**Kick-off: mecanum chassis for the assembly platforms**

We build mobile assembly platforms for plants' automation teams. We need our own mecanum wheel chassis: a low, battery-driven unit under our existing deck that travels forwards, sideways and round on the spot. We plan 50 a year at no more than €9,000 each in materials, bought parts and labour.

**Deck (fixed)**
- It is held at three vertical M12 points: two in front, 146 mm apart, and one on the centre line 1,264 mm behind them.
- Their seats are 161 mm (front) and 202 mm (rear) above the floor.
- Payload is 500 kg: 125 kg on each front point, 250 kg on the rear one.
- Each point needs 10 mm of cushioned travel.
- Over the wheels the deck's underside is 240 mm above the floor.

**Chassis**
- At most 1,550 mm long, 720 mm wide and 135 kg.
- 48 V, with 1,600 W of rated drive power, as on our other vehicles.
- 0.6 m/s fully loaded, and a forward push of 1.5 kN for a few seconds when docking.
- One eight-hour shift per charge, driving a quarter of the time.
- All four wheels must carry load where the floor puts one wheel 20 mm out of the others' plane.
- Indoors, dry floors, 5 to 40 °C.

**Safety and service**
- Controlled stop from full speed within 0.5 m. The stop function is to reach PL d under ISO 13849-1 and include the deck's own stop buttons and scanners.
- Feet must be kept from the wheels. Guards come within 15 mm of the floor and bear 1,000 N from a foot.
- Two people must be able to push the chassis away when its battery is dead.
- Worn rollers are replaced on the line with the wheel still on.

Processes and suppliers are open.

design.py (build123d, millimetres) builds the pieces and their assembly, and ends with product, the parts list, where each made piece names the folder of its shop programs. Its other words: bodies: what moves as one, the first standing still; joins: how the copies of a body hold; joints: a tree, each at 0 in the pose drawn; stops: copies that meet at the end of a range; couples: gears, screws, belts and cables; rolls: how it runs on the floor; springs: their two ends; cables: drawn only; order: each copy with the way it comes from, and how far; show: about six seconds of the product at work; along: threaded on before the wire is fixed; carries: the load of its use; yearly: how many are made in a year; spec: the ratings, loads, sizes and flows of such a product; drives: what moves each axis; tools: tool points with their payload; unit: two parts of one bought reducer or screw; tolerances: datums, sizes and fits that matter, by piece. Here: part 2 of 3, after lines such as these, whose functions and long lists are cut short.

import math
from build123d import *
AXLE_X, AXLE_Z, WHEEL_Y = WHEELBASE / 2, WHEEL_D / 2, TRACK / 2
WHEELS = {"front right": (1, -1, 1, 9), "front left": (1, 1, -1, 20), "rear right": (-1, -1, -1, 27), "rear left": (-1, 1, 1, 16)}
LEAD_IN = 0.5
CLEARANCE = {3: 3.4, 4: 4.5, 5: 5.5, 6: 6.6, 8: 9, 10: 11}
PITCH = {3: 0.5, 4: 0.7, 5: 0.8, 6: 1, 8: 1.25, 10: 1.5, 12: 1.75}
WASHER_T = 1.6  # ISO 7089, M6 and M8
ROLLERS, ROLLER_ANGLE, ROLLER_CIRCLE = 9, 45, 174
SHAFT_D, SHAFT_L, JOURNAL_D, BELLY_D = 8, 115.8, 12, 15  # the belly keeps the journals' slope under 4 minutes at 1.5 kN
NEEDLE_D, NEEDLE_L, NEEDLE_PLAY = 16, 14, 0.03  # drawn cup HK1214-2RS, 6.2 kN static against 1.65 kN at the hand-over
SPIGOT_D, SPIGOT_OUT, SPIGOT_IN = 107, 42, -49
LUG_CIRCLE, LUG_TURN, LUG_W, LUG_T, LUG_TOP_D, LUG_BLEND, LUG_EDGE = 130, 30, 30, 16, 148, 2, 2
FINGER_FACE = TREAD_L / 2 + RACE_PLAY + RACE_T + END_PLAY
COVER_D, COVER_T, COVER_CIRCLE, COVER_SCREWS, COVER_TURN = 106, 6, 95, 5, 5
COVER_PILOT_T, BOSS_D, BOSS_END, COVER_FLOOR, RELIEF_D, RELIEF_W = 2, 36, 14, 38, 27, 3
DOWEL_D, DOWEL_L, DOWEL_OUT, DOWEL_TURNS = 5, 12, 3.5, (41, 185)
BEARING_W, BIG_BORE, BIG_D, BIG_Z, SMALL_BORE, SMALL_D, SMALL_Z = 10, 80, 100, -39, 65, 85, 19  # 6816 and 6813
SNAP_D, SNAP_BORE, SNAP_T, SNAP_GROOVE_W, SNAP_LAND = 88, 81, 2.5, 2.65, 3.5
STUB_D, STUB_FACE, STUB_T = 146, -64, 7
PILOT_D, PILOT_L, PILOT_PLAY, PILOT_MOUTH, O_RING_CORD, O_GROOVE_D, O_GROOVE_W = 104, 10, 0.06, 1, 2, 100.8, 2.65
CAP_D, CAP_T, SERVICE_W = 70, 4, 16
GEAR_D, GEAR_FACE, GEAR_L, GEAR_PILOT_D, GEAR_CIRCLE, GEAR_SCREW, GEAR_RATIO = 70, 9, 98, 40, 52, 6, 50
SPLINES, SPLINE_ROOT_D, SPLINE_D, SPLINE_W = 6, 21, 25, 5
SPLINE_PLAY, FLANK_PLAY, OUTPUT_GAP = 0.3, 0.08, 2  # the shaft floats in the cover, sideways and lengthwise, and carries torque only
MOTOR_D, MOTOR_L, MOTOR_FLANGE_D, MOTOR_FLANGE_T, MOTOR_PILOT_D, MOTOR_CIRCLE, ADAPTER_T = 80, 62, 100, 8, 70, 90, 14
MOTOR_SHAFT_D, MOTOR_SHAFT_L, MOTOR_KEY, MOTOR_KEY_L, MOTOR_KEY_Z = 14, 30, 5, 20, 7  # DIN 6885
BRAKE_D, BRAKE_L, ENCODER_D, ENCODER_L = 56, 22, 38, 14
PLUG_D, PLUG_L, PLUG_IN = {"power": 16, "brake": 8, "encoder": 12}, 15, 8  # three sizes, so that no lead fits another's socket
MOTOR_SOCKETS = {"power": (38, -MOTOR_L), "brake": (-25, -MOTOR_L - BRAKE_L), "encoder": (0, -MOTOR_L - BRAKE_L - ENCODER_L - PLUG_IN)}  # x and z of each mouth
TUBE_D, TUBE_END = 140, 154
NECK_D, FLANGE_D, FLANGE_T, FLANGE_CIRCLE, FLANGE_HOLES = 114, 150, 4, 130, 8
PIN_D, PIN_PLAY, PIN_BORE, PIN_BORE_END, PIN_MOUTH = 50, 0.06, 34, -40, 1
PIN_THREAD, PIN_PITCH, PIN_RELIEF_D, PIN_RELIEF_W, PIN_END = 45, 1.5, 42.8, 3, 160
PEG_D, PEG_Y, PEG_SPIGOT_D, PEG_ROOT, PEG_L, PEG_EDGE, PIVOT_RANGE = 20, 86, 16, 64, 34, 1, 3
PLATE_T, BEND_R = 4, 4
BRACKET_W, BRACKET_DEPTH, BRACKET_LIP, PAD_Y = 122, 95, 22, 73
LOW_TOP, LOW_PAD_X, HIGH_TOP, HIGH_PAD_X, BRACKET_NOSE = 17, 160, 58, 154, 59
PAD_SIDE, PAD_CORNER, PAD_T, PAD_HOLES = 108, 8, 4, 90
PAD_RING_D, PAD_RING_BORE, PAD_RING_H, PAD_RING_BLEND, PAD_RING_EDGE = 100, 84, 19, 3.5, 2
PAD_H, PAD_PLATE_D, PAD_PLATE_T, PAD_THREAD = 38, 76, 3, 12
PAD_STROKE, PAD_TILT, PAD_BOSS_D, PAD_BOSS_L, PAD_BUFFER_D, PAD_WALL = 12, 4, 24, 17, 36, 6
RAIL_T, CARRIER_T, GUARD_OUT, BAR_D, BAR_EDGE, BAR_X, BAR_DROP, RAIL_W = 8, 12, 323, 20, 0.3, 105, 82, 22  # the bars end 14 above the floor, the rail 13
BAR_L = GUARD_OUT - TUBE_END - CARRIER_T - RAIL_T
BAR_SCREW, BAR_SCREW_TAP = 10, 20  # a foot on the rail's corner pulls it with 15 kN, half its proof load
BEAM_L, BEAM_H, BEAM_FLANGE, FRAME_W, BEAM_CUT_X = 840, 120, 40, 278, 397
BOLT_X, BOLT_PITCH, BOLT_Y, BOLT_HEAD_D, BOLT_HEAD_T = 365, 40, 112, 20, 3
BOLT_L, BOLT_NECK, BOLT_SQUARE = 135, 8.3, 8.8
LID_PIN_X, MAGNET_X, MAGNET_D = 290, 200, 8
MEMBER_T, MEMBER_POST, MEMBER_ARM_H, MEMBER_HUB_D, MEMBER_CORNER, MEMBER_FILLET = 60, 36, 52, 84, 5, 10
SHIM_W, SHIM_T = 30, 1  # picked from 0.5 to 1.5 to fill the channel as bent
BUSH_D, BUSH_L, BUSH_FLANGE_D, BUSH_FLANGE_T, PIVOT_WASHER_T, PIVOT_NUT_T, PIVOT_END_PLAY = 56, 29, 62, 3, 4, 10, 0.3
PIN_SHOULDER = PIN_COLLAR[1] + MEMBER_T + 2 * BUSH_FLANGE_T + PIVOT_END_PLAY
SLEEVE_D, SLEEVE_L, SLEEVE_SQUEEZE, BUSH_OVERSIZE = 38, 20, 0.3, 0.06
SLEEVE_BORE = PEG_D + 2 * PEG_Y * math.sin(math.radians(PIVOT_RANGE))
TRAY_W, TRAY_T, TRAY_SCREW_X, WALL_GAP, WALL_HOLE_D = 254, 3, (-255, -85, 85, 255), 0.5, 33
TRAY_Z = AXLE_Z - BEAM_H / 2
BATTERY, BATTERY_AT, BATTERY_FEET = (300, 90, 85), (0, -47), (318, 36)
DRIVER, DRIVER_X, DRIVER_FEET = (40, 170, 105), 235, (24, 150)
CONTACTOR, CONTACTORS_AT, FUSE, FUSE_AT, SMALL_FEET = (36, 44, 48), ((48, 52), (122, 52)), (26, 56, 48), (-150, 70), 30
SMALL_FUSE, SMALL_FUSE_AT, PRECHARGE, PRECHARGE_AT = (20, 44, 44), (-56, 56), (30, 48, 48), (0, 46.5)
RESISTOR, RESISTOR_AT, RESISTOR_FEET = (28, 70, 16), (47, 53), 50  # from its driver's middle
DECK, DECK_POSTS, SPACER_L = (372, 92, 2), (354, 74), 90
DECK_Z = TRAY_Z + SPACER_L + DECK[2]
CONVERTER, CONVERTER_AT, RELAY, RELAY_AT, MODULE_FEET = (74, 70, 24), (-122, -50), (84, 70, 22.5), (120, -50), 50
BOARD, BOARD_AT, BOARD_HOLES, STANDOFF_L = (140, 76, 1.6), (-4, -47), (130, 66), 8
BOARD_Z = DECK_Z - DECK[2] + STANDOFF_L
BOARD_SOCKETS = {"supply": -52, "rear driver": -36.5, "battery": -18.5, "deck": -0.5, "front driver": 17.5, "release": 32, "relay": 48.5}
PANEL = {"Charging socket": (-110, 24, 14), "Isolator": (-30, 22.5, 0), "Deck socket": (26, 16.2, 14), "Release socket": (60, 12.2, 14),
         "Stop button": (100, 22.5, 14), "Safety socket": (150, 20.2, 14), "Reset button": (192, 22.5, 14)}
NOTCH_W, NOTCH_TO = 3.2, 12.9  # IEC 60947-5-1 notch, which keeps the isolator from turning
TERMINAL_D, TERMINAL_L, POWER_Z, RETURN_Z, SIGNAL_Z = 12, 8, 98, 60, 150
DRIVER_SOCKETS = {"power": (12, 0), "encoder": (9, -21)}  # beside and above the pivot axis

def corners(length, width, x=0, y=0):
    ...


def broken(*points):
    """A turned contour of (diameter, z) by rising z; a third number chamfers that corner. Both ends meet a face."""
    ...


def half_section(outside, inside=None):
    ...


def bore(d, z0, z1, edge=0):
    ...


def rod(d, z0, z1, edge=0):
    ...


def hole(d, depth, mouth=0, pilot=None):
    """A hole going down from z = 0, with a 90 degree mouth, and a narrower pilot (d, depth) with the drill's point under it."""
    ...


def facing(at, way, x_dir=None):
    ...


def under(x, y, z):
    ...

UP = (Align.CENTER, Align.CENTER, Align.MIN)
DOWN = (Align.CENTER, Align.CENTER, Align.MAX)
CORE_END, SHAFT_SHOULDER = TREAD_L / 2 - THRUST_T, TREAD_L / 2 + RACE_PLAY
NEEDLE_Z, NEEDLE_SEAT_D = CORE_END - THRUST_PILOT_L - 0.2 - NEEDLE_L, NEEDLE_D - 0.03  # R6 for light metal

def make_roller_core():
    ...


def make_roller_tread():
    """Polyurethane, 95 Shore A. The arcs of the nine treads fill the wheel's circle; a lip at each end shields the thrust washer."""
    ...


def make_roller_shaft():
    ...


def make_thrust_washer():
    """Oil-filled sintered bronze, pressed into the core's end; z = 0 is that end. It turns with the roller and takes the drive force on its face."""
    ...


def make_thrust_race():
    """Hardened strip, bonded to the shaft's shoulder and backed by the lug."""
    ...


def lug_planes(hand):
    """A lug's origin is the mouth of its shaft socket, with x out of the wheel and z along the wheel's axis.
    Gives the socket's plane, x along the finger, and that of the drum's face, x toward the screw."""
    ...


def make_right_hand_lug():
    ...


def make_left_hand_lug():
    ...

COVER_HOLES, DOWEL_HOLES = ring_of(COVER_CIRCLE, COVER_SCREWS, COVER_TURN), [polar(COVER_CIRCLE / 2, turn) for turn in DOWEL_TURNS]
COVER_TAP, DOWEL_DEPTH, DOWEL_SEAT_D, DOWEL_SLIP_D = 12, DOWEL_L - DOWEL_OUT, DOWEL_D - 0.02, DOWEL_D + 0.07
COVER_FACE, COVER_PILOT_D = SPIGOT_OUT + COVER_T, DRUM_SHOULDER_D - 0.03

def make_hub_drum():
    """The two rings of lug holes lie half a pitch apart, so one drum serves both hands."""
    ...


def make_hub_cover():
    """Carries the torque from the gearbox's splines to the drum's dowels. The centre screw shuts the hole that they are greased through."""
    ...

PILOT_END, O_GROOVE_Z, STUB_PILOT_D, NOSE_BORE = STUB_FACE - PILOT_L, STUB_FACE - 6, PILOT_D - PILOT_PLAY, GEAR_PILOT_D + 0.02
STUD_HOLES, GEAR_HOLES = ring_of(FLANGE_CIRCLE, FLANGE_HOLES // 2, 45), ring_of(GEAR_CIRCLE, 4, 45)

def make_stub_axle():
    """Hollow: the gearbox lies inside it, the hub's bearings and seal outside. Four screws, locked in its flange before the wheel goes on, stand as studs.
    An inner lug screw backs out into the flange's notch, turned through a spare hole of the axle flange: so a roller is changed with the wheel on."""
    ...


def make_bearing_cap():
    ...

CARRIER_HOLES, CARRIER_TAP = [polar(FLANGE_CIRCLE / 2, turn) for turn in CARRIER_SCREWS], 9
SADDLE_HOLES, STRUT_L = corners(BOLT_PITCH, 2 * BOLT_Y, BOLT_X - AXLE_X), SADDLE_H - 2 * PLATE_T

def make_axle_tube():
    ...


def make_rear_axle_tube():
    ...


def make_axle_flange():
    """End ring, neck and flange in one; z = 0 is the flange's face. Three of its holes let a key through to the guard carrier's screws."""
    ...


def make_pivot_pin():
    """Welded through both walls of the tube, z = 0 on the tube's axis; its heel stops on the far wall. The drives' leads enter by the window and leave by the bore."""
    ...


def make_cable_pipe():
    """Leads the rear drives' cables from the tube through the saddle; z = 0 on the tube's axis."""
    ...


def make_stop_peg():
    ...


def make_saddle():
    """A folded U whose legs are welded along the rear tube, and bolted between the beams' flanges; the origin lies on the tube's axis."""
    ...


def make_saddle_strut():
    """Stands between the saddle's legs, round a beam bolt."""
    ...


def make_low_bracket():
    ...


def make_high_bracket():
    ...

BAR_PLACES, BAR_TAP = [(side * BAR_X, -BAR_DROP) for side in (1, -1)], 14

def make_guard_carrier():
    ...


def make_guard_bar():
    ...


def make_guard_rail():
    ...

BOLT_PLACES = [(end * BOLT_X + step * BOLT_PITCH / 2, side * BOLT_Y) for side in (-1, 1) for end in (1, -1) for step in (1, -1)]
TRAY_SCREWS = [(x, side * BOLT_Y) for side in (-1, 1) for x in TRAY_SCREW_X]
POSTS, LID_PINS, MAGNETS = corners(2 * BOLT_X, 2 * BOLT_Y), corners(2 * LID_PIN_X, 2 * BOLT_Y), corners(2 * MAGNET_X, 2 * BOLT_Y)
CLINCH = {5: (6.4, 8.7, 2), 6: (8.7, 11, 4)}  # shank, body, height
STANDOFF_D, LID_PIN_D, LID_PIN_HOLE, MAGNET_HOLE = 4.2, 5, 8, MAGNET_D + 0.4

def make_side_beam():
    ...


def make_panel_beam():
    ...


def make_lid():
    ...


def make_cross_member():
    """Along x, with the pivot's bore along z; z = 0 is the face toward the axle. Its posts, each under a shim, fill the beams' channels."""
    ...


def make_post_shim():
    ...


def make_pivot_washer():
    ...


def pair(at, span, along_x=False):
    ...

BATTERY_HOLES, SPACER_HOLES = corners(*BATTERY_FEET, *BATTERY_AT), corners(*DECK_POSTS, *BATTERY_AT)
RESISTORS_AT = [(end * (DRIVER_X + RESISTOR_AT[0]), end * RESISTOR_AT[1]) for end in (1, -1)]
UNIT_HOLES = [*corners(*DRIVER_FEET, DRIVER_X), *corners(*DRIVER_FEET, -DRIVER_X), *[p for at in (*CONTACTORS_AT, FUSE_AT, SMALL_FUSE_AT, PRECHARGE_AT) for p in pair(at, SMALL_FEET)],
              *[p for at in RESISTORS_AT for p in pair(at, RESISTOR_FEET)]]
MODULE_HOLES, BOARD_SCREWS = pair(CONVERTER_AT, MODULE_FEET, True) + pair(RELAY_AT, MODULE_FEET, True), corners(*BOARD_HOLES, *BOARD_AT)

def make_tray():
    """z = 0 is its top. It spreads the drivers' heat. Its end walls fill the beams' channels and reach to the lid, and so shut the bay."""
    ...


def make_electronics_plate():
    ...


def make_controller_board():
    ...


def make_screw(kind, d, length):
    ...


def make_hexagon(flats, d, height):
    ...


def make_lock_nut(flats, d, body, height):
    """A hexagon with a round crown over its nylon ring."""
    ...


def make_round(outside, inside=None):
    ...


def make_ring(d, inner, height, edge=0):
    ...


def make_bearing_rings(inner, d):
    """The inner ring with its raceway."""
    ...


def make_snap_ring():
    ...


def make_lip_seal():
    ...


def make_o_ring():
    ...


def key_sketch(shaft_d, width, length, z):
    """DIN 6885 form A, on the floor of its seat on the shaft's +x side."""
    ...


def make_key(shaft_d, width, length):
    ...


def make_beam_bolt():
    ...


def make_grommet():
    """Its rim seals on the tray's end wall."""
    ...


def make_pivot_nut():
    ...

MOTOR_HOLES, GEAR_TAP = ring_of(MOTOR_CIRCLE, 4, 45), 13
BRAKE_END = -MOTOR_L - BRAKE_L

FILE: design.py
ENCODER_END, OUTPUT_END = BRAKE_END - ENCODER_L, COVER_FLOOR - OUTPUT_GAP - GEAR_FACE


def make_gear_housing():
    with BuildPart() as housing:
        revolve(half_section([(MOTOR_FLANGE_D, -GEAR_L), (MOTOR_FLANGE_D, ADAPTER_T - GEAR_L), (GEAR_D, ADAPTER_T - GEAR_L), (GEAR_D, -1), (GEAR_D - 2, 0), (GEAR_PILOT_D, 0), (GEAR_PILOT_D, 3)],
                             [(MOTOR_PILOT_D + 0.04, -GEAR_L), (MOTOR_PILOT_D + 0.04, 4 - GEAR_L), (30.1, 4 - GEAR_L), (30.1, -62), (58, -62), (58, -16), (25.1, -16), (25.1, 3)]), Axis.Z)
        with Locations(GEAR_HOLES):
            add(hole(GEAR_SCREW, GEAR_TAP), mode=Mode.SUBTRACT)
        with Locations([under(x, y, -GEAR_L) for x, y in MOTOR_HOLES]):
            add(hole(5, GEAR_TAP), mode=Mode.SUBTRACT)
    return housing.part


def make_gear_output():
    """Second planet carrier and splined shaft."""
    with BuildPart() as output:
        with BuildSketch():
            Circle((SPLINE_ROOT_D - SPLINE_PLAY) / 2)
            with PolarLocations(0, SPLINES):
                Rectangle(SPLINE_D, SPLINE_W - FLANK_PLAY, align=(Align.MIN, Align.CENTER))
        extrude(amount=OUTPUT_END)
        revolve(half_section(rod(SPLINE_D - SPLINE_PLAY, 0, OUTPUT_END, 1)), Axis.Z, mode=Mode.INTERSECT)
        revolve(half_section([(54, -40), (54, -16.1), (SPLINE_D, -16.1), (SPLINE_D, 3)]), Axis.Z)
    return output.part


def make_gear_input():
    """Keyed input hub, sun and first stage."""
    with BuildPart() as sun:
        revolve(half_section([(30, 5 - GEAR_L), (30, -61.9), (54, -61.9), (54, -40.1)]), Axis.Z)
        with BuildSketch(Plane.XY.offset(-GEAR_L)):
            Circle(MOTOR_SHAFT_D / 2 + 0.01)
            Rectangle(MOTOR_SHAFT_D / 2 + 2.3, MOTOR_KEY, align=(Align.MIN, Align.CENTER))
        extrude(amount=MOTOR_SHAFT_L + 1, mode=Mode.SUBTRACT)
    return sun.part


def plug_sketch(plane, d):
    """Round, with a flat that keys it."""
    with BuildSketch(plane) as plan:
        Circle(d / 2)
        with Locations((0, 0.4 * d)):
            Rectangle(d, d, align=(Align.CENTER, Align.MIN), mode=Mode.SUBTRACT)
    return plan.sketch


def make_plug(lead):
    d = PLUG_D[lead]
    with BuildPart() as plug:
        extrude(plug_sketch(Plane.XY, d), amount=-PLUG_IN)
        revolve(half_section([(d + 2, 0), (d + 2, PLUG_L - 5), (d - 2, PLUG_L)]), Axis.Z)
    return plug.part


def socket_plane(lead):
    return Plane((MOTOR_SOCKETS[lead][0], 0, MOTOR_SOCKETS[lead][1]), (1, 0, 0), (0, 0, -1))


def with_socket(case, lead):
    with BuildPart() as unit:
        add(case)
        with Locations(socket_plane(lead)):
            Cylinder(PLUG_D[lead] / 2 + 1.5, PLUG_IN + 2, align=DOWN)
        extrude(plug_sketch(socket_plane(lead), PLUG_D[lead]), amount=-PLUG_IN, mode=Mode.SUBTRACT)
    return unit.part


def make_motor_stator():
    with BuildPart() as stator:
        revolve(half_section([(MOTOR_D, -MOTOR_L), (MOTOR_D, -MOTOR_FLANGE_T), (MOTOR_FLANGE_D, -MOTOR_FLANGE_T), (MOTOR_FLANGE_D, 0), (MOTOR_PILOT_D, 0), (MOTOR_PILOT_D, 2.5), (MOTOR_PILOT_D - 1, 3)],
                             [(15.1, -MOTOR_L), (15.1, 10 - MOTOR_L), (45, 10 - MOTOR_L), (45, -10), (15.1, -10), (15.1, 3)]), Axis.Z)
        with Locations(MOTOR_HOLES):
            add(hole(CLEARANCE[5], MOTOR_FLANGE_T), mode=Mode.SUBTRACT)
    return with_socket(stator.part, "power")


def make_motor_rotor():
    with BuildPart() as rotor:
        revolve(half_section(broken((8, ENCODER_END + 4), (8, BRAKE_END + 2), (12, BRAKE_END + 2), (12, -MOTOR_L), (15, -MOTOR_L), (15, 10.1 - MOTOR_L), (44, 10.1 - MOTOR_L), (44, -10.1), (15, -10.1), (15, 3),
                                    (MOTOR_SHAFT_D, 3), (MOTOR_SHAFT_D, MOTOR_SHAFT_L, LEAD_IN))), Axis.Z)
        extrude(key_sketch(MOTOR_SHAFT_D, MOTOR_KEY, MOTOR_KEY_L, MOTOR_KEY_Z), amount=MOTOR_KEY, mode=Mode.SUBTRACT)
    return rotor.part


def make_brake_magnet():
    with BuildPart() as magnet:
        revolve(half_section(rod(BRAKE_D, BRAKE_END, -MOTOR_L), [(14, BRAKE_END), (14, -MOTOR_L - 6), (BRAKE_D - 8, -MOTOR_L - 6), (BRAKE_D - 8, -MOTOR_L)]), Axis.Z)
    return with_socket(magnet.part, "brake")


def make_encoder_head():
    with BuildPart() as head:
        revolve(half_section(rod(ENCODER_D, ENCODER_END, BRAKE_END), [(0, ENCODER_END), (0, ENCODER_END + 3), (ENCODER_D - 6, ENCODER_END + 3), (ENCODER_D - 6, BRAKE_END)]), Axis.Z)
    return with_socket(head.part, "encoder")


# ---------------------------------------------------------------- Bought: air spring, z = 0 under its base
PAD_NECK = PAD_H - PAD_PLATE_T


def make_spring_base():
    with BuildPart() as base:
        with BuildSketch():
            RectangleRounded(PAD_SIDE, PAD_SIDE, PAD_CORNER)
            with Locations(corners(PAD_HOLES, PAD_HOLES)):
                Circle(CLEARANCE[8] / 2, mode=Mode.SUBTRACT)
        extrude(amount=PAD_T)
        revolve(half_section(rod(PAD_RING_D, PAD_T, PAD_RING_H), bore(PAD_RING_BORE, PAD_T, PAD_RING_H)), Axis.Z)
        foot, rim = base.edges().filter_by(GeomType.CIRCLE).filter_by(lambda edge: abs(2 * edge.radius - PAD_RING_D) < 0.01).sort_by(Axis.Z)
        fillet(foot, PAD_RING_BLEND)
        fillet(rim, PAD_RING_EDGE)
        revolve(half_section(rod(PAD_BUFFER_D, PAD_T, PAD_NECK - PAD_BOSS_L - PAD_STROKE / 2)), Axis.Z)  # buffer, on which the plate lands
        Cylinder(4, 18, align=DOWN)  # filling valve
    return base.part


def make_spring_bellows():
    with BuildPart() as bellows:
        with BuildSketch(Plane.XZ):
            with BuildLine():
                for inset in (0, PAD_WALL):
                    foot, neck = PAD_RING_BORE / 2 - 1 - inset, PAD_PLATE_D / 2 - 8 - inset
                    Line((foot, PAD_T), (foot, PAD_RING_H))
                    TangentArc((foot, PAD_RING_H), (neck, PAD_NECK), tangent=(0, 1))
                Line((foot, PAD_T), (foot + inset, PAD_T))
                Line((neck, PAD_NECK), (neck + inset, PAD_NECK))
            make_face()
        revolve(axis=Axis.Z)
    return bellows.part


def make_spring_plate():
    """Only the bellows holds it, so it tilts and shifts with the deck."""
    with BuildPart() as plate:
        revolve(half_section(broken(*rod(PAD_BOSS_D, PAD_NECK - PAD_BOSS_L, PAD_NECK), (PAD_PLATE_D, PAD_NECK), (PAD_PLATE_D, PAD_H, LEAD_IN))), Axis.Z)
        with Locations((0, 0, PAD_H)):
            add(hole(PAD_THREAD, PAD_BOSS_L, PAD_THREAD + 1), mode=Mode.SUBTRACT)
    return plate.part


# ---------------------------------------------------------------- Bought: electrics. Units stand on z = 0; a terminal is (place on the case, way out, diameter)
X, Y, Z = Vector(1, 0, 0), Vector(0, 1, 0), Vector(0, 0, 1)
POWER_H, RETURN_H, SIGNAL_H, SOCKET_SIZE = POWER_Z - TRAY_Z, RETURN_Z - TRAY_Z, SIGNAL_Z - DECK_Z, 9
BATTERY_TERMINALS = {name: (Vector(x, BATTERY[1] / 2, h), Y, d) for name, x, h, d in (
    ("plus", -88, POWER_H, TERMINAL_D), ("front minus", 140, RETURN_H, TERMINAL_D), ("rear minus", -140, RETURN_H, TERMINAL_D),
    ("charge", PANEL["Charging socket"][0], AXLE_Z + PANEL["Charging socket"][2] - TRAY_Z, TERMINAL_D), ("small minus", -130, 74, SOCKET_SIZE), ("data", BOARD_AT[0] + BOARD_SOCKETS["battery"], 66, SOCKET_SIZE))}
DRIVER_TERMINALS = {**{(name, side): (Vector(-DRIVER[0] / 2, side * y, h), -X, d) for side in (1, -1) for name, y, h, d in (
    ("plus", 56, RETURN_H, TERMINAL_D), ("minus", 32, RETURN_H, TERMINAL_D), ("bus", 50, 90, SOCKET_SIZE))}, "resistor": (Vector(DRIVER[0] / 2, 28, 40), X, SOCKET_SIZE)}


def on_top(size, **places):
    """Upright terminals, each (x, y, diameter), which a socket reaches from above; a ring lug lies flat on its stud."""
    return {name: (Vector(x, y, size[2]), Z, d) for name, (x, y, d) in places.items()}


CONTACTOR_TERMINALS = on_top(CONTACTOR, far=(0, 11, TERMINAL_D), near=(0, -11, TERMINAL_D), coil=(-11, 0, SOCKET_SIZE))
FUSE_TERMINALS = on_top(FUSE, near=(0, -18, TERMINAL_D), far=(0, 18, TERMINAL_D))
SMALL_FUSE_TERMINALS = on_top(SMALL_FUSE, far=(0, 12, SOCKET_SIZE), near=(0, -12, SOCKET_SIZE))
PRECHARGE_TERMINALS = on_top(PRECHARGE, far=(0, 16.5, SOCKET_SIZE), coil=(0, 5.5, SOCKET_SIZE), near=(0, -5.5, SOCKET_SIZE), control=(0, -16.5, SOCKET_SIZE))
RESISTOR_TERMINALS = on_top(RESISTOR, lead=(0, -25, SOCKET_SIZE))
CONVERTER_TERMINALS = {name: (Vector(x, CONVERTER[1] / 2, SIGNAL_H), Y, SOCKET_SIZE) for name, x in (("plus", -22), ("minus", 0), ("out", 22))}
RELAY_TERMINALS = {name: (Vector(x, RELAY[1] / 2, SIGNAL_H), Y, SOCKET_SIZE) for name, x in (("board", -34), ("first", -21), ("second", -8), ("loop out", 6), ("loop back", 20), ("reset", 34))}
# Panel units: z = 0 is the beam's outside, z points out of the chassis and y down
ISOLATOR, PANEL_BACK = (60, 70, 36), -PLATE_T - 36
ISOLATOR_TERMINALS = {name: (Vector(way.X * ISOLATOR[0] / 2, AXLE_Z - z, -23), way, d) for name, way, z, d in (("in", -X, POWER_Z, TERMINAL_D), ("out", X, POWER_Z, TERMINAL_D), ("small out", -X, 130, SOCKET_SIZE))}
PANEL_TERMINALS = {"back": (Vector(0, 0, PANEL_BACK), -Z, SOCKET_SIZE + 1)}
LOOP_TERMINALS = {name: (Vector(x, 0, PANEL_BACK), -Z, SOCKET_SIZE) for name, x in (("in", -7), ("out", 7))}


def make_unit(size, terminals, feet=(), thread=5):
    with BuildPart() as unit:
        Box(*size, align=UP)
        fillet(unit.edges().filter_by(Axis.Z), 3)
        for at, out, d in terminals.values():
            with Locations(facing(at, out)):
                Cylinder(d / 2, TERMINAL_L, align=UP)
        for x, y in feet:
            with Locations(under(x, y, 0)):
                add(hole(thread, 2 * thread), mode=Mode.SUBTRACT)
    return unit.part


def make_battery():
    with BuildPart() as battery:
        add(make_unit(BATTERY, BATTERY_TERMINALS))
        with BuildSketch():
            RectangleRounded(BATTERY_FEET[0] + 16, BATTERY_FEET[1] + 16, 4)
            with Locations(corners(*BATTERY_FEET)):
                Circle(CLEARANCE[5] / 2, mode=Mode.SUBTRACT)
        extrude(amount=4)
    return battery.part


def plug_plane(at, side):
    return Plane((DRIVER[0] / 2, side * at[0], AXLE_Z - TRAY_Z + at[1]), (0, 1, 0), (1, 0, 0))


def make_servo_driver():
    with BuildPart() as driver:
        add(make_unit(DRIVER, DRIVER_TERMINALS, corners(*DRIVER_FEET)))
        for lead, at in DRIVER_SOCKETS.items():
            for side in (1, -1):
                extrude(plug_sketch(plug_plane(at, side), PLUG_D[lead]), amount=-PLUG_IN, mode=Mode.SUBTRACT)
        with Locations([(DRIVER[0] / 2, side * y, DRIVER[2] / 2) for side in (1, -1) for y in range(38, 80, 10)]):
            Box(12, 3, DRIVER[2] - 10)
    return driver.part


def make_panel_front(name, head):
    """The part that goes through the beam from outside, with a threaded neck."""
    d = round(PANEL[name][1] - 0.4)
    return make_round([(d, -PLATE_T - 12), (d, 0), *head])


def make_panel_back(name, size, terminals):
    """The part that is screwed on the neck from inside."""
    with BuildPart() as back:
        with Locations((0, 0, -PLATE_T)):
            Box(*size, align=DOWN)
            add(hole(round(PANEL[name][1] - 0.4), 14), mode=Mode.SUBTRACT)
        for at, way, d in terminals.values():
            with Locations(facing(at, way)):
                Cylinder(d / 2, TERMINAL_L, align=UP)
    return back.part


def make_isolator_knob():
    with BuildPart() as knob:
        add(make_panel_front("Isolator", [(52, 0), (52, 4), (40, 6), (38, 12)]))
        with Locations((0, 0, 12)):
            Box(12, 36, 14, align=UP)
        Box(NOTCH_W - 0.4, NOTCH_TO - 0.4, PLATE_T - 1, align=(Align.CENTER, Align.MAX, Align.MAX))
    return knob.part


# ---------------------------------------------------------------- Places
ENDS, SIDES = (1, -1), (1, -1)
AXLES = {end: Location((end * AXLE_X, 0, AXLE_Z), (0, 0, 90 - 90 * end)) for end in ENDS}
PINS = {end: AXLES[end] * facing((0, 0, 0), -X, Z) for end in ENDS}
MEMBER = facing((BOLT_X + MEMBER_T / 2, 0, AXLE_Z), X, Y)
CORNERS = [facing((end * AXLE_X, side * WHEEL_Y, AXLE_Z), side * Y, -side * X) for end, side, _, _ in WHEELS.values()]
HANDS = [hand for _, _, hand, _ in WHEELS.values()]
HUBS = [corner * Rot(0, 0, turn) for corner, (_, _, _, turn) in zip(CORNERS, WHEELS.values())]
GEARS = [corner * Location((0, 0, GEAR_FACE), (0, 0, 90 + 90 * end * side)) for corner, (end, side, _, _) in zip(CORNERS, WHEELS.values())]
MOTORS = [gear * Pos(0, 0, -GEAR_L) for gear in GEARS]
SPOKES = [(hub * Rot(0, 0, 360 * k / ROLLERS - hand * LUG_TURN) * Pos(ROLLER_CIRCLE / 2, 0, 0), hand) for hub, hand in zip(HUBS, HANDS) for k in range(ROLLERS)]
ROLLER_PLACES = [spoke * Rot(-hand * ROLLER_ANGLE, 0, 0) for spoke, hand in SPOKES]
BOTH_ENDS = (Location(), under(0, 0, 0))
LUGS = [(spoke * end * Pos(lug_planes(hand)[0].z_dir * FINGER_FACE), hand) for spoke, hand in SPOKES for end in BOTH_ENDS]
LUG_SCREWS = [lug * lug_planes(hand)[1].location * Pos(LUG_CIRCLE / 2, 0, LUG_T) for lug, hand in LUGS]
GUARDS = [c * Pos(0, 0, TUBE_END - WHEEL_Y) for c in CORNERS]
PADS = [AXLES[1] * Pos(LOW_PAD_X, -PAD_Y, LOW_TOP), AXLES[1] * Pos(LOW_PAD_X, PAD_Y, LOW_TOP), AXLES[-1] * Pos(HIGH_PAD_X, 0, HIGH_TOP)]
BEAM_TOP = AXLE_Z + BEAM_H / 2
BATTERY_PLACE, FUSE_PLACE, SMALL_FUSE_PLACE = Pos(*BATTERY_AT, TRAY_Z), Pos(*FUSE_AT, TRAY_Z), Pos(*SMALL_FUSE_AT, TRAY_Z)
CONTACTOR_PLACES, RESISTOR_PLACES, PRECHARGE_PLACE = [Pos(*at, TRAY_Z) for at in CONTACTORS_AT], [Location((*at, TRAY_Z), (0, 0, 90 - 90 * end)) for at, end in zip(RESISTORS_AT, ENDS)], Pos(*PRECHARGE_AT, TRAY_Z)
DRIVERS = {end: Location((end * DRIVER_X, 0, TRAY_Z), (0, 0, 90 - 90 * end)) for end in ENDS}
CONVERTER_PLACE, RELAY_PLACE = Pos(*CONVERTER_AT, DECK_Z), Pos(*RELAY_AT, DECK_Z)
PANEL_PLACES = {name: facing((x, FRAME_W / 2, AXLE_Z + z), Y, X) for name, (x, _, z) in PANEL.items()}
SHIMS = [(x, y, BEAM_TOP - PLATE_T - SHIM_T) for x, y in POSTS] + [(x, y, TRAY_Z + PLATE_T) for x, y in POSTS if x < 0]


def driver_plugs(lead):
    return [DRIVERS[end] * plug_plane(DRIVER_SOCKETS[lead], end * side).location for end, side, _, _ in WHEELS.values()]


def motor_plugs(lead):
    return [motor * socket_plane(lead).location for motor in MOTORS]


def at_each(places, points, z, turned=False):
    return [place * (under(x, y, z) if turned else Pos(x, y, z)) for place in places for x, y in points]


def copies(piece, places):
    return [place * piece for place in places]


if __name__ == "__main__":
    HERE = [Location()]
    big_inner, big_outer = make_bearing_rings(BIG_BORE, BIG_D)
    small_inner, small_outer = make_bearing_rings(SMALL_BORE, SMALL_D)
    nut_m6, nut_m8, washer_m6, washer_m8 = make_lock_nut(10, 6, 5.2, 7), make_lock_nut(13, 8, 6.8, 9.2), make_ring(12, 6.4, WASHER_T), make_ring(16, 8.4, WASHER_T)
    clinch_nut = {d: make_round([(shank, -0.9), (shank, 0), (body, 0), (body, height)], bore(d, -0.9, height)) for d, (shank, body, height) in CLINCH.items()}
    pivot_bush = make_round(broken((BUSH_D + BUSH_OVERSIZE, -BUSH_L, LEAD_IN), (BUSH_D + BUSH_OVERSIZE, 0), (BUSH_FLANGE_D, 0), (BUSH_FLANGE_D, BUSH_FLANGE_T)), bore(PIN_D, -BUSH_L, BUSH_FLANGE_T, 0.8))
    pad_holes, sleeves = corners(PAD_HOLES, PAD_HOLES), pair((0, 0), 2 * PEG_Y, True)
    assembly = Compound(children=[
        Location((0, -FRAME_W / 2, AXLE_Z), (0, 0, 180)) * make_side_beam(),  # Side beam-1
        Location((0, FRAME_W / 2, AXLE_Z)) * make_panel_beam(),  # Panel beam-1
        Location((0, 0, BEAM_TOP)) * make_lid(),  # Lid-1
        *copies(make_round(broken(*rod(LID_PIN_D + 1.5, 0, 1), (LID_PIN_D, 1), (LID_PIN_D, 10, 1))), at_each(HERE, LID_PINS, BEAM_TOP, True)),  # Lid pin
        *copies(make_round(rod(MAGNET_D, 0, PLATE_T, 0.2)), at_each(HERE, MAGNETS, BEAM_TOP - PLATE_T)),  # Lid magnet
        MEMBER * make_cross_member(),  # Cross member-1
        *copies(make_beam_bolt(), at_each(HERE, BOLT_PLACES, BEAM_TOP)),  # Beam bolt
        *copies(make_post_shim(), [Pos(*at) for at in SHIMS]),  # Post shim
        *copies(nut_m8, at_each(HERE, BOLT_PLACES, TRAY_Z, True)),  # Beam nut
        *copies(pivot_bush, [MEMBER, MEMBER * under(0, 0, -MEMBER_T)]),  # Pivot bush
        *copies(make_ring(SLEEVE_D + SLEEVE_SQUEEZE, SLEEVE_BORE, SLEEVE_L, LEAD_IN), at_each([MEMBER], sleeves, -SLEEVE_L)),  # Stop sleeve
        PINS[1] * Pos(0, 0, PIN_SHOULDER) * make_pivot_washer(),  # Pivot washer-1
        PINS[1] * Pos(0, 0, PIN_SHOULDER + PIVOT_WASHER_T) * make_pivot_nut(),  # Pivot nut-1
        *copies(make_grommet(), [pin * Pos(0, 0, PIN_END) for pin in PINS.values()]),  # Cable grommet
        PINS[1] * Rot(0, 0, 90) * make_axle_tube(),  # Axle tube-1
        PINS[1] * make_pivot_pin(),  # Pivot pin-1
        *copies(make_stop_peg(), at_each([PINS[1]], pair((0, 0), 2 * PEG_Y), PEG_ROOT)),  # Stop peg
        PINS[-1] * Rot(0, 0, 90) * make_rear_axle_tube(),  # Rear axle tube-1
        PINS[-1] * make_cable_pipe(),  # Cable pipe-1
        AXLES[-1] * make_saddle(),  # Saddle-1
        *copies(make_saddle_strut(), at_each([AXLES[-1]], SADDLE_HOLES, -STRUT_L / 2)),  # Saddle strut
        *copies(make_axle_flange(), [c * Pos(0, 0, STUB_FACE) for c in CORNERS]),  # Axle flange
        *copies(make_low_bracket(), [AXLES[1] * Pos(0, y, 0) for y in (-PAD_Y, PAD_Y)]),  # Low bracket
        AXLES[-1] * make_high_bracket(),  # High bracket-1
        *copies(make_spring_base(), PADS),  # Air spring base
        *copies(make_spring_bellows(), PADS),  # Air spring bellows
        *copies(make_spring_plate(), PADS),  # Air spring plate
        *copies(make_screw("ISO4762", 8, 22), at_each(PADS, pad_holes, PAD_T)),  # Pad screw
        *copies(washer_m8, at_each(PADS, pad_holes, -PLATE_T, True)),  # Pad washer
        *copies(nut_m8, at_each(PADS, pad_holes, -PLATE_T - WASHER_T, True)),  # Pad nut
        *copies(make_guard_carrier(), GUARDS),  # Guard carrier
        *copies(make_screw("ISO10642", 6, 20), at_each(GUARDS, CARRIER_HOLES, CARRIER_T)),  # Carrier screw
        *copies(make_guard_bar(), at_each(GUARDS, BAR_PLACES, CARRIER_T)),  # Guard bar
        *copies(make_guard_rail(), [g * Pos(0, 0, CARRIER_T + BAR_L) for g in GUARDS]),  # Guard rail
        *copies(make_screw("ISO7380", BAR_SCREW, 30), at_each(GUARDS, BAR_PLACES, 0, True)),  # Bar screw
        *copies(make_screw("ISO10642", 6, 20), at_each(GUARDS, BAR_PLACES, CARRIER_T + BAR_L + RAIL_T)),  # Rail screw
        *copies(make_stub_axle(), CORNERS),  # Stub axle
        *copies(make_o_ring(), [c * Pos(0, 0, O_GROOVE_Z + O_GROOVE_W / 2) for c in CORNERS]),  # O-ring
        *copies(make_screw("ISO10642", 6, 25), at_each(CORNERS, STUD_HOLES, STUB_FACE + STUB_T)),  # Flange screw
        *copies(washer_m6, at_each(CORNERS, STUD_HOLES, STUB_FACE - FLANGE_T, True)),  # Flange washer
        *copies(nut_m6, at_each(CORNERS, STUD_HOLES, STUB_FACE - FLANGE_T - WASHER_T, True)),  # Flange nut
        *copies(make_gear_housing(), GEARS),  # Gearbox housing
        *copies(make_gear_input(), GEARS),  # Gearbox input
        *copies(make_gear_output(), [h * Pos(0, 0, GEAR_FACE) for h in HUBS]),  # Gearbox output
        *copies(make_motor_stator(), MOTORS),  # Motor stator
        *copies(make_motor_rotor(), MOTORS),  # Motor rotor
        *copies(make_key(MOTOR_SHAFT_D, MOTOR_KEY, MOTOR_KEY_L), [m * Pos(0, 0, MOTOR_KEY_Z) for m in MOTORS]),  # Motor key
        *copies(make_brake_magnet(), MOTORS),  # Brake magnet
        *copies(make_ring(BRAKE_D - 10, 12, 5), [m * Pos(0, 0, -MOTOR_L - 5.5) for m in MOTORS]),  # Brake disc
        *copies(make_encoder_head(), MOTORS),  # Encoder head
        *copies(make_ring(ENCODER_D - 8, 8, 3), [m * Pos(0, 0, ENCODER_END + 5) for m in MOTORS]),  # Encoder disc
        *copies(make_screw("ISO4762", 5, 16), at_each(MOTORS, MOTOR_HOLES, -MOTOR_FLANGE_T, True)),  # Motor screw
        *copies(make_plug("power"), motor_plugs("power")),  # Motor plug
        *copies(make_plug("brake"), motor_plugs("brake")),  # Brake plug
        *copies(make_plug("encoder"), motor_plugs("encoder")),  # Encoder plug
        *copies(big_inner, [c * Pos(0, 0, BIG_Z) for c in CORNERS]),  # Large bearing inner ring
        *copies(big_outer, [h * Pos(0, 0, BIG_Z) for h in HUBS]),  # Large bearing outer ring
        *copies(small_inner, [c * Pos(0, 0, SMALL_Z) for c in CORNERS]),  # Small bearing inner ring
        *copies(small_outer, [h * Pos(0, 0, SMALL_Z) for h in HUBS]),  # Small bearing outer ring
        *copies(make_snap_ring(), [h * Pos(0, 0, SMALL_Z - SNAP_T) for h in HUBS]),  # Snap ring
        *copies(make_lip_seal(), [h * Pos(0, 0, SPIGOT_IN) for h in HUBS]),  # Lip seal
        *copies(make_bearing_cap(), [c * Pos(0, 0, SMALL_Z + BEARING_W) for c in CORNERS]),  # Bearing cap
        *copies(make_screw("ISO4762", GEAR_SCREW, 35), at_each(CORNERS, GEAR_HOLES, SMALL_Z + BEARING_W + CAP_T)),  # Gearbox screw
        *copies(make_hub_drum(), HUBS),  # Hub drum
        *copies(make_round(rod(DOWEL_D, 0, DOWEL_L, LEAD_IN)), at_each(HUBS, DOWEL_HOLES, SPIGOT_OUT - DOWEL_DEPTH)),  # Dowel
        *copies(make_hub_cover(), HUBS),  # Hub cover
        *copies(make_screw("ISO10642", 4, 16), at_each(HUBS, COVER_HOLES, COVER_FACE)),  # Cover screw
        *copies(make_screw("ISO10642", 6, 10), [h * Pos(0, 0, COVER_FACE) for h in HUBS]),  # Centre screw
        *copies(make_right_hand_lug(), [lug for lug, hand in LUGS if hand > 0]),  # Right-hand lug
        *copies(make_left_hand_lug(), [lug for lug, hand in LUGS if hand < 0]),  # Left-hand lug
        *copies(make_screw("ISO10642", 6, 25), LUG_SCREWS[::2]),  # Outer lug screw
        *copies(make_screw("ISO10642", 6, 25), LUG_SCREWS[1::2]),  # Inner lug screw
        *copies(make_roller_shaft(), ROLLER_PLACES),  # Roller shaft
        *copies(make_roller_core(), ROLLER_PLACES),  # Roller core
        *copies(make_roller_tread(), ROLLER_PLACES),  # Roller tread

        *copies(make_ring(NEEDLE_D, JOURNAL_D + NEEDLE_PLAY, NEEDLE_L, LEAD_IN), [r * end * Pos(0, 0, NEEDLE_Z) for r in ROLLER_PLACES for end in BOTH_ENDS]),  # Needle bearing
        *copies(make_thrust_washer(), [r * end * Pos(0, 0, CORE_END) for r in ROLLER_PLACES for end in BOTH_ENDS]),  # Thrust washer
        *copies(make_thrust_race(), [r * end * Pos(0, 0, SHAFT_SHOULDER) for r in ROLLER_PLACES for end in BOTH_ENDS]),  # Thrust race
        Location((0, 0, TRAY_Z)) * make_tray(),  # Tray-1
        *copies(clinch_nut[6], at_each(HERE, TRAY_SCREWS, TRAY_Z + PLATE_T)),  # Tray nut
        *copies(make_screw("ISO7380", 6, 12), at_each(HERE, TRAY_SCREWS, TRAY_Z - TRAY_T, True)),  # Tray screw
        BATTERY_PLACE * make_battery(),  # Battery-1
        *copies(clinch_nut[5], at_each(HERE, BATTERY_HOLES, TRAY_Z - TRAY_T, True)),  # Battery nut
        *copies(make_screw("ISO4762", 5, 10), at_each(HERE, BATTERY_HOLES, TRAY_Z + 4)),  # Battery screw
        *copies(make_servo_driver(), DRIVERS.values()),  # Servo driver
        *copies(make_plug("power"), driver_plugs("power")),  # Power plug
        *copies(make_plug("encoder"), driver_plugs("encoder")),  # Signal plug
        *copies(make_unit(RESISTOR, RESISTOR_TERMINALS, pair((0, 0), RESISTOR_FEET)), RESISTOR_PLACES),  # Brake resistor
        PRECHARGE_PLACE * make_unit(PRECHARGE, PRECHARGE_TERMINALS, pair((0, 0), SMALL_FEET)),  # Precharge relay-1
        *copies(make_unit(CONTACTOR, CONTACTOR_TERMINALS, pair((0, 0), SMALL_FEET)), CONTACTOR_PLACES),  # Contactor
        FUSE_PLACE * make_unit(FUSE, FUSE_TERMINALS, pair((0, 0), SMALL_FEET)),  # Main fuse-1
        SMALL_FUSE_PLACE * make_unit(SMALL_FUSE, SMALL_FUSE_TERMINALS, pair((0, 0), SMALL_FEET)),  # Control fuse-1
        *copies(make_hexagon(8, 5, SPACER_L), at_each(HERE, SPACER_HOLES, TRAY_Z)),  # Spacer
        *copies(make_screw("ISO7380", 5, 10), at_each(HERE, UNIT_HOLES + SPACER_HOLES, TRAY_Z - TRAY_T, True)),  # Unit screw
        Location((*BATTERY_AT, DECK_Z - DECK[2])) * make_electronics_plate(),  # Electronics plate-1
        *copies(make_screw("ISO7380", 5, 10), at_each(HERE, SPACER_HOLES, DECK_Z)),  # Plate screw
        CONVERTER_PLACE * make_unit(CONVERTER, CONVERTER_TERMINALS, pair((0, 0), MODULE_FEET, True), 4),  # Converter-1
        RELAY_PLACE * make_unit(RELAY, RELAY_TERMINALS, pair((0, 0), MODULE_FEET, True), 4),  # Safety relay-1
        *copies(make_screw("ISO7380", 4, 8), at_each(HERE, MODULE_HOLES, DECK_Z - DECK[2], True)),  # Module screw
        *copies(make_ring(STANDOFF_D, 3, STANDOFF_L), at_each(HERE, BOARD_SCREWS, DECK_Z - DECK[2])),  # Board standoff
        Location((*BOARD_AT, BOARD_Z)) * make_controller_board(),  # Controller board-1
        *copies(make_screw("ISO7380", 3, 6), at_each(HERE, BOARD_SCREWS, BOARD_Z + BOARD[2])),  # Board screw
        PANEL_PLACES["Isolator"] * make_isolator_knob(),  # Isolator knob-1
        PANEL_PLACES["Isolator"] * make_panel_back("Isolator", ISOLATOR, ISOLATOR_TERMINALS),  # Isolator-1
        PANEL_PLACES["Stop button"] * make_panel_front("Stop button", [(30, 0), (30, 10), (20, 12), (20, 18), (40, 20), (40, 27), (28, 32)]),  # Stop button head-1
        PANEL_PLACES["Stop button"] * make_panel_back("Stop button", (32, 32, 36), LOOP_TERMINALS),  # Stop button-1
        PANEL_PLACES["Charging socket"] * make_panel_front("Charging socket", [(34, 0), (34, 3), (28, 3), (28, 12)]),  # Charging socket cap-1
        PANEL_PLACES["Charging socket"] * make_panel_back("Charging socket", (32, 32, 36), PANEL_TERMINALS),  # Charging socket-1
        PANEL_PLACES["Deck socket"] * make_panel_front("Deck socket", [(22, 0), (22, 3), (15, 3), (15, 14)]),  # Deck socket cap-1
        PANEL_PLACES["Deck socket"] * make_panel_back("Deck socket", (22, 22, 36), PANEL_TERMINALS),  # Deck socket-1
        PANEL_PLACES["Safety socket"] * make_panel_front("Safety socket", [(27, 0), (27, 3), (19, 3), (19, 16)]),  # Safety socket cap-1
        PANEL_PLACES["Safety socket"] * make_panel_back("Safety socket", (28, 28, 36), LOOP_TERMINALS),  # Safety socket-1
        PANEL_PLACES["Release socket"] * make_panel_front("Release socket", [(18, 0), (18, 3), (12, 3), (12, 12)]),  # Release socket cap-1
        PANEL_PLACES["Release socket"] * make_panel_back("Release socket", (18, 18, 36), PANEL_TERMINALS),  # Release socket-1
        PANEL_PLACES["Reset button"] * make_panel_front("Reset button", [(30, 0), (30, 10), (22, 10), (22, 12)]),  # Reset button head-1
        PANEL_PLACES["Reset button"] * make_panel_back("Reset button", (30, 30, 36), PANEL_TERMINALS),  # Reset button-1
    ])

# ---------------------------------------------------------------- Product
GREEN, GREY, STEEL, ALUMINIUM, SHEET_ALUMINIUM = "#2fbf84 paint", "#628cab paint", "mild steel S235", "aluminium 6061-T6", "aluminium 5052-H32"
BRIGHT, STRONG_STEEL = "stainless steel", "structural steel S355"
MOTOR = "servo motor 48 V 400 W 3000 rpm 1.27 N m, with spring-applied brake 2 N m 24 V 9 W, 1024-line encoder, PT1000 in the winding and mating plugs"
GEARBOX = "planetary gearbox 50:1, two stages, 60 N m rated, 120 N m peak, splined shaft"
AIR_SPRING = "air spring mount 108 x 108, fabric-reinforced, with buffer, 4 kN at 10 bar"  # filled to 6 bar at the rear and 3 at the front
SERVO_DRIVER = "dual servo driver 48 V, 2 x 10 A, 2 x 25 A peak, with brake chopper, motor temperature inputs, CAN and mating plugs"


def made(name, material, finish, **more):
    return {name: {"folder": name.lower().replace(" ", "_").replace("-", "_"), "material": material, "finish": finish, **more}}


def bought(name, what, finish=None, material=None, grams=None, **more):
    return {name: {key: value for key, value in {"bought": what, "finish": finish, "material": material, "grams": grams, **more}.items() if value}}


def threads(d, places, z0, z1, male=False, pitch=None):
    return [{"male": male, "d": d, "pitch": pitch or PITCH[d], "from": [x, y, z0], "to": [x, y, z1]} for x, y in places]


def panel_unit(name, front, what, finish, grams):
    d, centre = round(PANEL[name][1] - 0.4), [(0, 0)]
    return {**bought(front, what, finish, "PA6", grams / 3, threads=threads(d, centre, -PLATE_T - 12, 0, True, 1)),
            **bought(name, what, "black plastic", "PA6", 2 * grams / 3, threads=threads(d, centre, -PLATE_T, -PLATE_T - 14, pitch=1))}


# All nuts lock themselves; screws in tapped holes are set with medium threadlocker. Beam nuts are tightened to 24 N m, lug screws to 14 N m
PIECES = {
    **made("Side beam", STEEL, GREEN), **made("Panel beam", STEEL, GREEN), **made("Lid", STEEL, "#6fd8a4 paint"),
    **made("Cross member", ALUMINIUM, "#1b1d21 anodised"), **made("Post shim", "stainless steel 304", BRIGHT), **made("Pivot washer", "steel C45", "blackened steel"),
    **made("Tray", SHEET_ALUMINIUM, "aluminium"), **made("Electronics plate", SHEET_ALUMINIUM, "aluminium"), **made("Controller board", "FR4", "green"),
    **made("Axle tube", STRONG_STEEL, GREY), **made("Axle flange", STEEL, GREY), **made("Stop peg", STRONG_STEEL, GREY), **made("Low bracket", STEEL, GREY), **made("High bracket", STEEL, GREY),
    **made("Rear axle tube", STRONG_STEEL, GREY), **made("Saddle", STEEL, GREY), **made("Saddle strut", STEEL, GREY), **made("Cable pipe", STEEL, GREY),
    **made("Pivot pin", STRONG_STEEL, GREY, threads=threads(PIN_THREAD, [(0, 0)], PIN_END, PIN_SHOULDER + PIN_RELIEF_W, True, PIN_PITCH)),
    **made("Guard carrier", STRONG_STEEL, GREY), **made("Guard bar", STRONG_STEEL, GREY), **made("Guard rail", STEEL, GREY),
    **made("Stub axle", ALUMINIUM, "#1b1d21 anodised"), **made("Bearing cap", STEEL, "zinc steel"), **made("Hub drum", ALUMINIUM, "#1fa562 paint"), **made("Hub cover", "steel C45", GREEN),
    **made("Right-hand lug", "cast steel", GREEN), **made("Left-hand lug", "cast steel", GREEN),
    **made("Roller shaft", "case-hardening steel 16MnCr5", "steel"), **made("Roller core", ALUMINIUM, "aluminium"), **made("Roller tread", "TPU", "#e8b184 plastic"),
    **made("Thrust washer", "sintered bronze", "bronze"), **made("Thrust race", "stainless spring steel 301", BRIGHT),
    **bought("Lid pin", "weld pin ISO 13918 UT 5x10", "steel", STEEL, 1.5), **bought("Lid magnet", "MAGNET 8x4"),
    **bought("Beam bolt", "flat cup square bolt M8x135, short neck, class 8.8", GREEN, "steel", 56, threads=threads(8, [(0, 0)], -BOLT_L, 28 - BOLT_L, True)),
    **bought("Beam nut", "ISO7040 M8"), **bought("Pad screw", "ISO4762 M8x22", BRIGHT), **bought("Pad washer", "ISO7089 M8"), **bought("Pad nut", "ISO7040 M8", BRIGHT),
    **bought("Pivot bush", "flanged sintered bronze bush 50x56x32, flange 62x3", "bronze", "sintered bronze", 120),
    **bought("Stop sleeve", "polyurethane buffer sleeve 38x29x20, 95 Shore A", "black rubber", "TPU", 12), **bought("Cable grommet", "slit rubber cable bush for a 34 hole, bore 29", "black rubber", "rubber EPDM", 5),
    **bought("Pivot nut", "self-locking shaft nut M45x1.5", "zinc steel", "steel", 120, threads=threads(PIN_THREAD, [(0, 0)], 0, PIVOT_NUT_T, pitch=PIN_PITCH)),
    **bought("Air spring base", AIR_SPRING, "#0a73c4 paint", "aluminium", 240), **bought("Air spring bellows", AIR_SPRING, "#55606e rubber", "rubber NR", 60),
    **bought("Air spring plate", AIR_SPRING, "#06a6d6 paint", "aluminium", 80, threads=threads(PAD_THREAD, [(0, 0)], PAD_H, PAD_H - PAD_BOSS_L)),
    **bought("Carrier screw", "ISO10642 M6x20", BRIGHT), **bought("Bar screw", "ISO7380 M10x30", GREY), **bought("Rail screw", "ISO10642 M6x20", GREY),
    **bought("O-ring", "ORING 100x2", material="rubber NBR"), **bought("Flange screw", "ISO10642 M6x25", BRIGHT), **bought("Flange washer", "ISO7089 M6"), **bought("Flange nut", "ISO7040 M6", BRIGHT),
    **bought("Gearbox housing", GEARBOX, "blackened steel", "steel", 1300, threads=threads(GEAR_SCREW, GEAR_HOLES, 0, -GEAR_TAP) + threads(5, MOTOR_HOLES, -GEAR_L, GEAR_TAP - GEAR_L)),
    **bought("Gearbox input", GEARBOX, "steel", "steel", 400), **bought("Gearbox output", GEARBOX, "steel", "steel", 550),
    **bought("Motor key", "parallel key DIN 6885 A 5x5x20", "steel", "steel", 4),
    **bought("Motor plug", MOTOR, "orange plastic", "PA6", 15), **bought("Brake plug", MOTOR, "grey plastic", "PA6", 4), **bought("Encoder plug", MOTOR, "green plastic", "PA6", 8),
    **bought("Motor stator", MOTOR, "black paint", "aluminium", 1150), **bought("Motor rotor", MOTOR, "steel", "steel", 520), **bought("Brake magnet", MOTOR, "zinc steel", "steel", 300),
    **bought("Brake disc", MOTOR, "blackened steel", "steel", 45), **bought("Encoder head", MOTOR, "black plastic", "PA6", 30), **bought("Encoder disc", MOTOR, "steel", "steel", 6),
    **bought("Motor screw", "ISO4762 M5x16"), **bought("Gearbox screw", "ISO4762 M6x35"),
    **bought("Large bearing inner ring", "ball bearing 6816-2RS C3 80x100x10", "steel", "steel", 55), **bought("Large bearing outer ring", "ball bearing 6816-2RS C3 80x100x10", "steel", "steel", 95),
    **bought("Small bearing inner ring", "ball bearing 6813-2RS C3 65x85x10", "steel", "steel", 45), **bought("Small bearing outer ring", "ball bearing 6813-2RS C3 65x85x10", "steel", "steel", 80),
    **bought("Lip seal", "radial shaft seal DIN 3760 85x100x9", "black rubber", "rubber NBR", 30), **bought("Snap ring", "snap ring for an 85 bore, 2.5 thick", "blackened steel", "spring steel", 17, flexible=True),
    **bought("Dowel", "ISO2338 5x12"), **bought("Cover screw", "ISO10642 M4x16", BRIGHT), **bought("Centre screw", "ISO10642 M6x10", BRIGHT),
    **bought("Outer lug screw", "ISO10642 M6x25 12.9", GREEN), **bought("Inner lug screw", "ISO10642 M6x25 12.9", "blackened steel"),
    **bought("Needle bearing", "drawn cup needle bearing HK1214-2RS 12x16x14", "steel", "steel", 8),
    **bought("Tray nut", "CLINCH M6"), **bought("Tray screw", "ISO7380 M6x12"), **bought("Battery nut", "CLINCH M5"), **bought("Battery screw", "ISO4762 M5x10"),
    **bought("Battery", "lithium battery pack 48 V 20 Ah, 90 A peak, with protection board, fused charge port, thermistors, CAN and touch-proof plug-in terminals", "#24457a plastic", "ABS V0", 5600),
    **bought("Servo driver", SERVO_DRIVER, "aluminium", "aluminium", 1100, threads=threads(5, corners(*DRIVER_FEET), 0, 10)),
    **bought("Power plug", SERVO_DRIVER, "orange plastic", "PA6", 15), **bought("Signal plug", SERVO_DRIVER, "green plastic", "PA6", 8),
    **bought("Contactor", "DC contactor 48 V 100 A, coil 24 V 4 W, with mirror contact", "black plastic", "PA6", 200, threads=threads(5, pair((0, 0), SMALL_FEET), 0, 10)),
    **bought("Precharge relay", "precharge relay 48 V with 22 ohm 50 W resistor, coil 24 V, and an output that closes the contactor at 90%", "black plastic", "PA6", 120, threads=threads(5, pair((0, 0), SMALL_FEET), 0, 10)),
    **bought("Brake resistor", "aluminium-housed brake resistor 3.9 ohm, 1 kW for 1 s", "aluminium", "aluminium", 70, threads=threads(5, pair((0, 0), RESISTOR_FEET), 0, 10)),
    **bought("Main fuse", "fuse 60 A 58 V in its holder", "dark red plastic", "PA6", 80, threads=threads(5, pair((0, 0), SMALL_FEET), 0, 10)),
    **bought("Control fuse", "fuse 5 A 58 V in its holder", "dark red plastic", "PA6", 40, threads=threads(5, pair((0, 0), SMALL_FEET), 0, 10)),
    **bought("Spacer", "hexagon spacer M5x90, tapped at both ends", "zinc steel", "steel", 28, threads=threads(5, [(0, 0)], 0, 12) + threads(5, [(0, 0)], SPACER_L, SPACER_L - 12)),
    **bought("Unit screw", "ISO7380 M5x10"), **bought("Plate screw", "ISO7380 M5x10"), **bought("Module screw", "ISO7380 M4x8"), **bought("Board standoff", "STANDOFF M3x8"), **bought("Board screw", "ISO7380 M3x6"),
    **bought("Converter", "DC converter 48 V to 24 V 4 A, fused input", "aluminium", "aluminium", 220, threads=threads(4, pair((0, 0), MODULE_FEET, True), 0, 8)),
    **bought("Safety relay", "two-channel safety relay 24 V, PL d, with monitored reset and contacts delayed by 0.5 s", "yellow plastic", "PA6", 180, threads=threads(4, pair((0, 0), MODULE_FEET, True), 0, 8)),
    **panel_unit("Isolator", "Isolator knob", "battery isolator switch 48 V 100 A", "red plastic", 210),
    **panel_unit("Stop button", "Stop button head", "emergency stop button 22 mm, two opening contacts, 24 V", "red plastic", 75),
    **panel_unit("Charging socket", "Charging socket cap", "panel socket for the charger, 60 V 15 A, with cap", "black plastic", 45),
    **panel_unit("Deck socket", "Deck socket cap", "panel socket M12, 24 V and CAN, with cap", "black plastic", 24),
    **panel_unit("Safety socket", "Safety socket cap", "panel socket M16, 8 poles, for the deck's two-channel stop loop and reset, 24 V, with cap", "yellow plastic", 36),
    **panel_unit("Release socket", "Release socket cap", "panel socket, 2 poles, 24 V 4 A, with cap", "black plastic", 15),
    **panel_unit("Reset button", "Reset button head", "push button 22 mm, one closing contact, 24 V", "blue plastic", 45),
}


def run(piece, index, each=1):
    """The copies of a piece that belong to the index-th of several like units."""
    return [f"{piece}-{index * each + k + 1}" for k in range(each)]


def runs(index, *pieces):
    return [copy for piece in pieces for copy in (run(piece, index) if isinstance(piece, str) else run(piece[0], index, piece[1]))]


def xyz(vector):
    return [round(v, 4) + 0.0 for v in vector]


def point(place, *at):
    return (place * Pos(*at)).position


def way(place, *along):
    return point(place, *(along or (0, 0, 1))) - place.position


def lugs_of(n):
    wheel = n // ROLLERS
    return run("Right-hand lug" if HANDS[wheel] > 0 else "Left-hand lug", HANDS[:wheel].count(HANDS[wheel]) * ROLLERS + n % ROLLERS, 2)


def rollers_of(wheel):
    return range(wheel * ROLLERS, (wheel + 1) * ROLLERS)


NAMES, ALL_ROLLERS = list(WHEELS), range(len(WHEELS) * ROLLERS)
CARRIED_BY = ["front axle" if end > 0 else "frame" for end, _, _, _ in WHEELS.values()]
PAD_NAMES, PAD_ON, PAD_LOADS = ("front right spring", "front left spring", "rear spring"), ("front axle", "front axle", "frame"), (125, 125, 250)
AXLE_PIECES = ("Axle tube", "Pivot pin", ("Stop peg", 2), ("Axle flange", 2), "Pivot washer", "Pivot nut", "Cable grommet", ("Low bracket", 2))
PAD_PIECES = ("Air spring base", "Air spring bellows", ("Pad screw", 4), ("Pad washer", 4), ("Pad nut", 4))
CORNER_PIECES = ("Guard carrier", ("Carrier screw", 3), ("Guard bar", 2), "Guard rail", ("Bar screw", 2), ("Rail screw", 2), "Stub axle", "O-ring",
                 ("Flange screw", 4), ("Flange washer", 4), ("Flange nut", 4), "Gearbox housing", "Motor stator", "Brake magnet", "Encoder head", ("Motor screw", 4),
                 "Motor plug", "Brake plug", "Encoder plug", "Large bearing inner ring", "Small bearing inner ring", "Bearing cap", ("Gearbox screw", 4))
WHEEL_PIECES = ("Hub drum", "Hub cover", "Gearbox output", "Large bearing outer ring", "Small bearing outer ring", "Snap ring", "Lip seal", ("Dowel", 2), ("Cover screw", COVER_SCREWS), "Centre screw",
                ("Outer lug screw", ROLLERS), ("Inner lug screw", ROLLERS), ("Roller shaft", ROLLERS), ("Thrust race", 2 * ROLLERS))
BODIES = {
    "frame": ["Side beam-1"],
    "front axle": runs(0, *AXLE_PIECES) + [copy for k in (0, 1) for copy in runs(k, *PAD_PIECES, *CORNER_PIECES)],
    **{f"{name} wheel": runs(k, *WHEEL_PIECES) + [lug for n in rollers_of(k) for lug in lugs_of(n)] for k, name in enumerate(NAMES)},
    **{f"{name} rotor": runs(k, "Motor rotor", "Motor key", "Gearbox input", "Brake disc", "Encoder disc") for k, name in enumerate(NAMES)},
    **{f"roller {n + 1}": runs(n, "Roller tread", "Roller core", ("Needle bearing", 2), ("Thrust washer", 2)) for n in ALL_ROLLERS},
    **{name: run("Air spring plate", k) for k, name in enumerate(PAD_NAMES)},
}
# The floor moves the pivot, and only where it is uneven; the deck's weight and the air move the springs' plates.
# At the pivot's 3 degrees the rear plate tilts as much and the bellows give 5 sideways between them, of 12 that each has; this shear has no joint
JOINTS = [
    {"name": "axle pivot", "type": "hinge", "on": "frame", "moves": "front axle", "at": xyz(point(MEMBER, 0, 0, -MEMBER_T / 2)), "axis": [1, 0, 0], "range": [-PIVOT_RANGE, PIVOT_RANGE], "holds_by": "load"},
    *[{"name": f"{name} {part}", "type": "hinge", "on": CARRIED_BY[k], "moves": f"{name} {part}", "at": xyz(places[k].position), "axis": [0, 1, 0]}
      for part, places in (("wheel", CORNERS), ("rotor", MOTORS)) for k, name in enumerate(NAMES)],
    *[{"name": f"roller {n + 1}", "type": "hinge", "on": f"{NAMES[n // ROLLERS]} wheel", "moves": f"roller {n + 1}", "at": xyz(place.position), "axis": xyz(way(place))} for n, place in enumerate(ROLLER_PLACES)],
    *[{"name": name, "type": "turn-slide", "on": PAD_ON[k], "moves": name, "at": xyz(point(PADS[k], 0, 0, PAD_NECK)), "axis": [0, 0, 1], "about": [1, 0, 0],
       "range": {"slide": [-PAD_STROKE / 2, PAD_STROKE / 2], "turn": [-PAD_TILT, PAD_TILT]}, "holds_by": "load"} for k, name in enumerate(PAD_NAMES)],
]
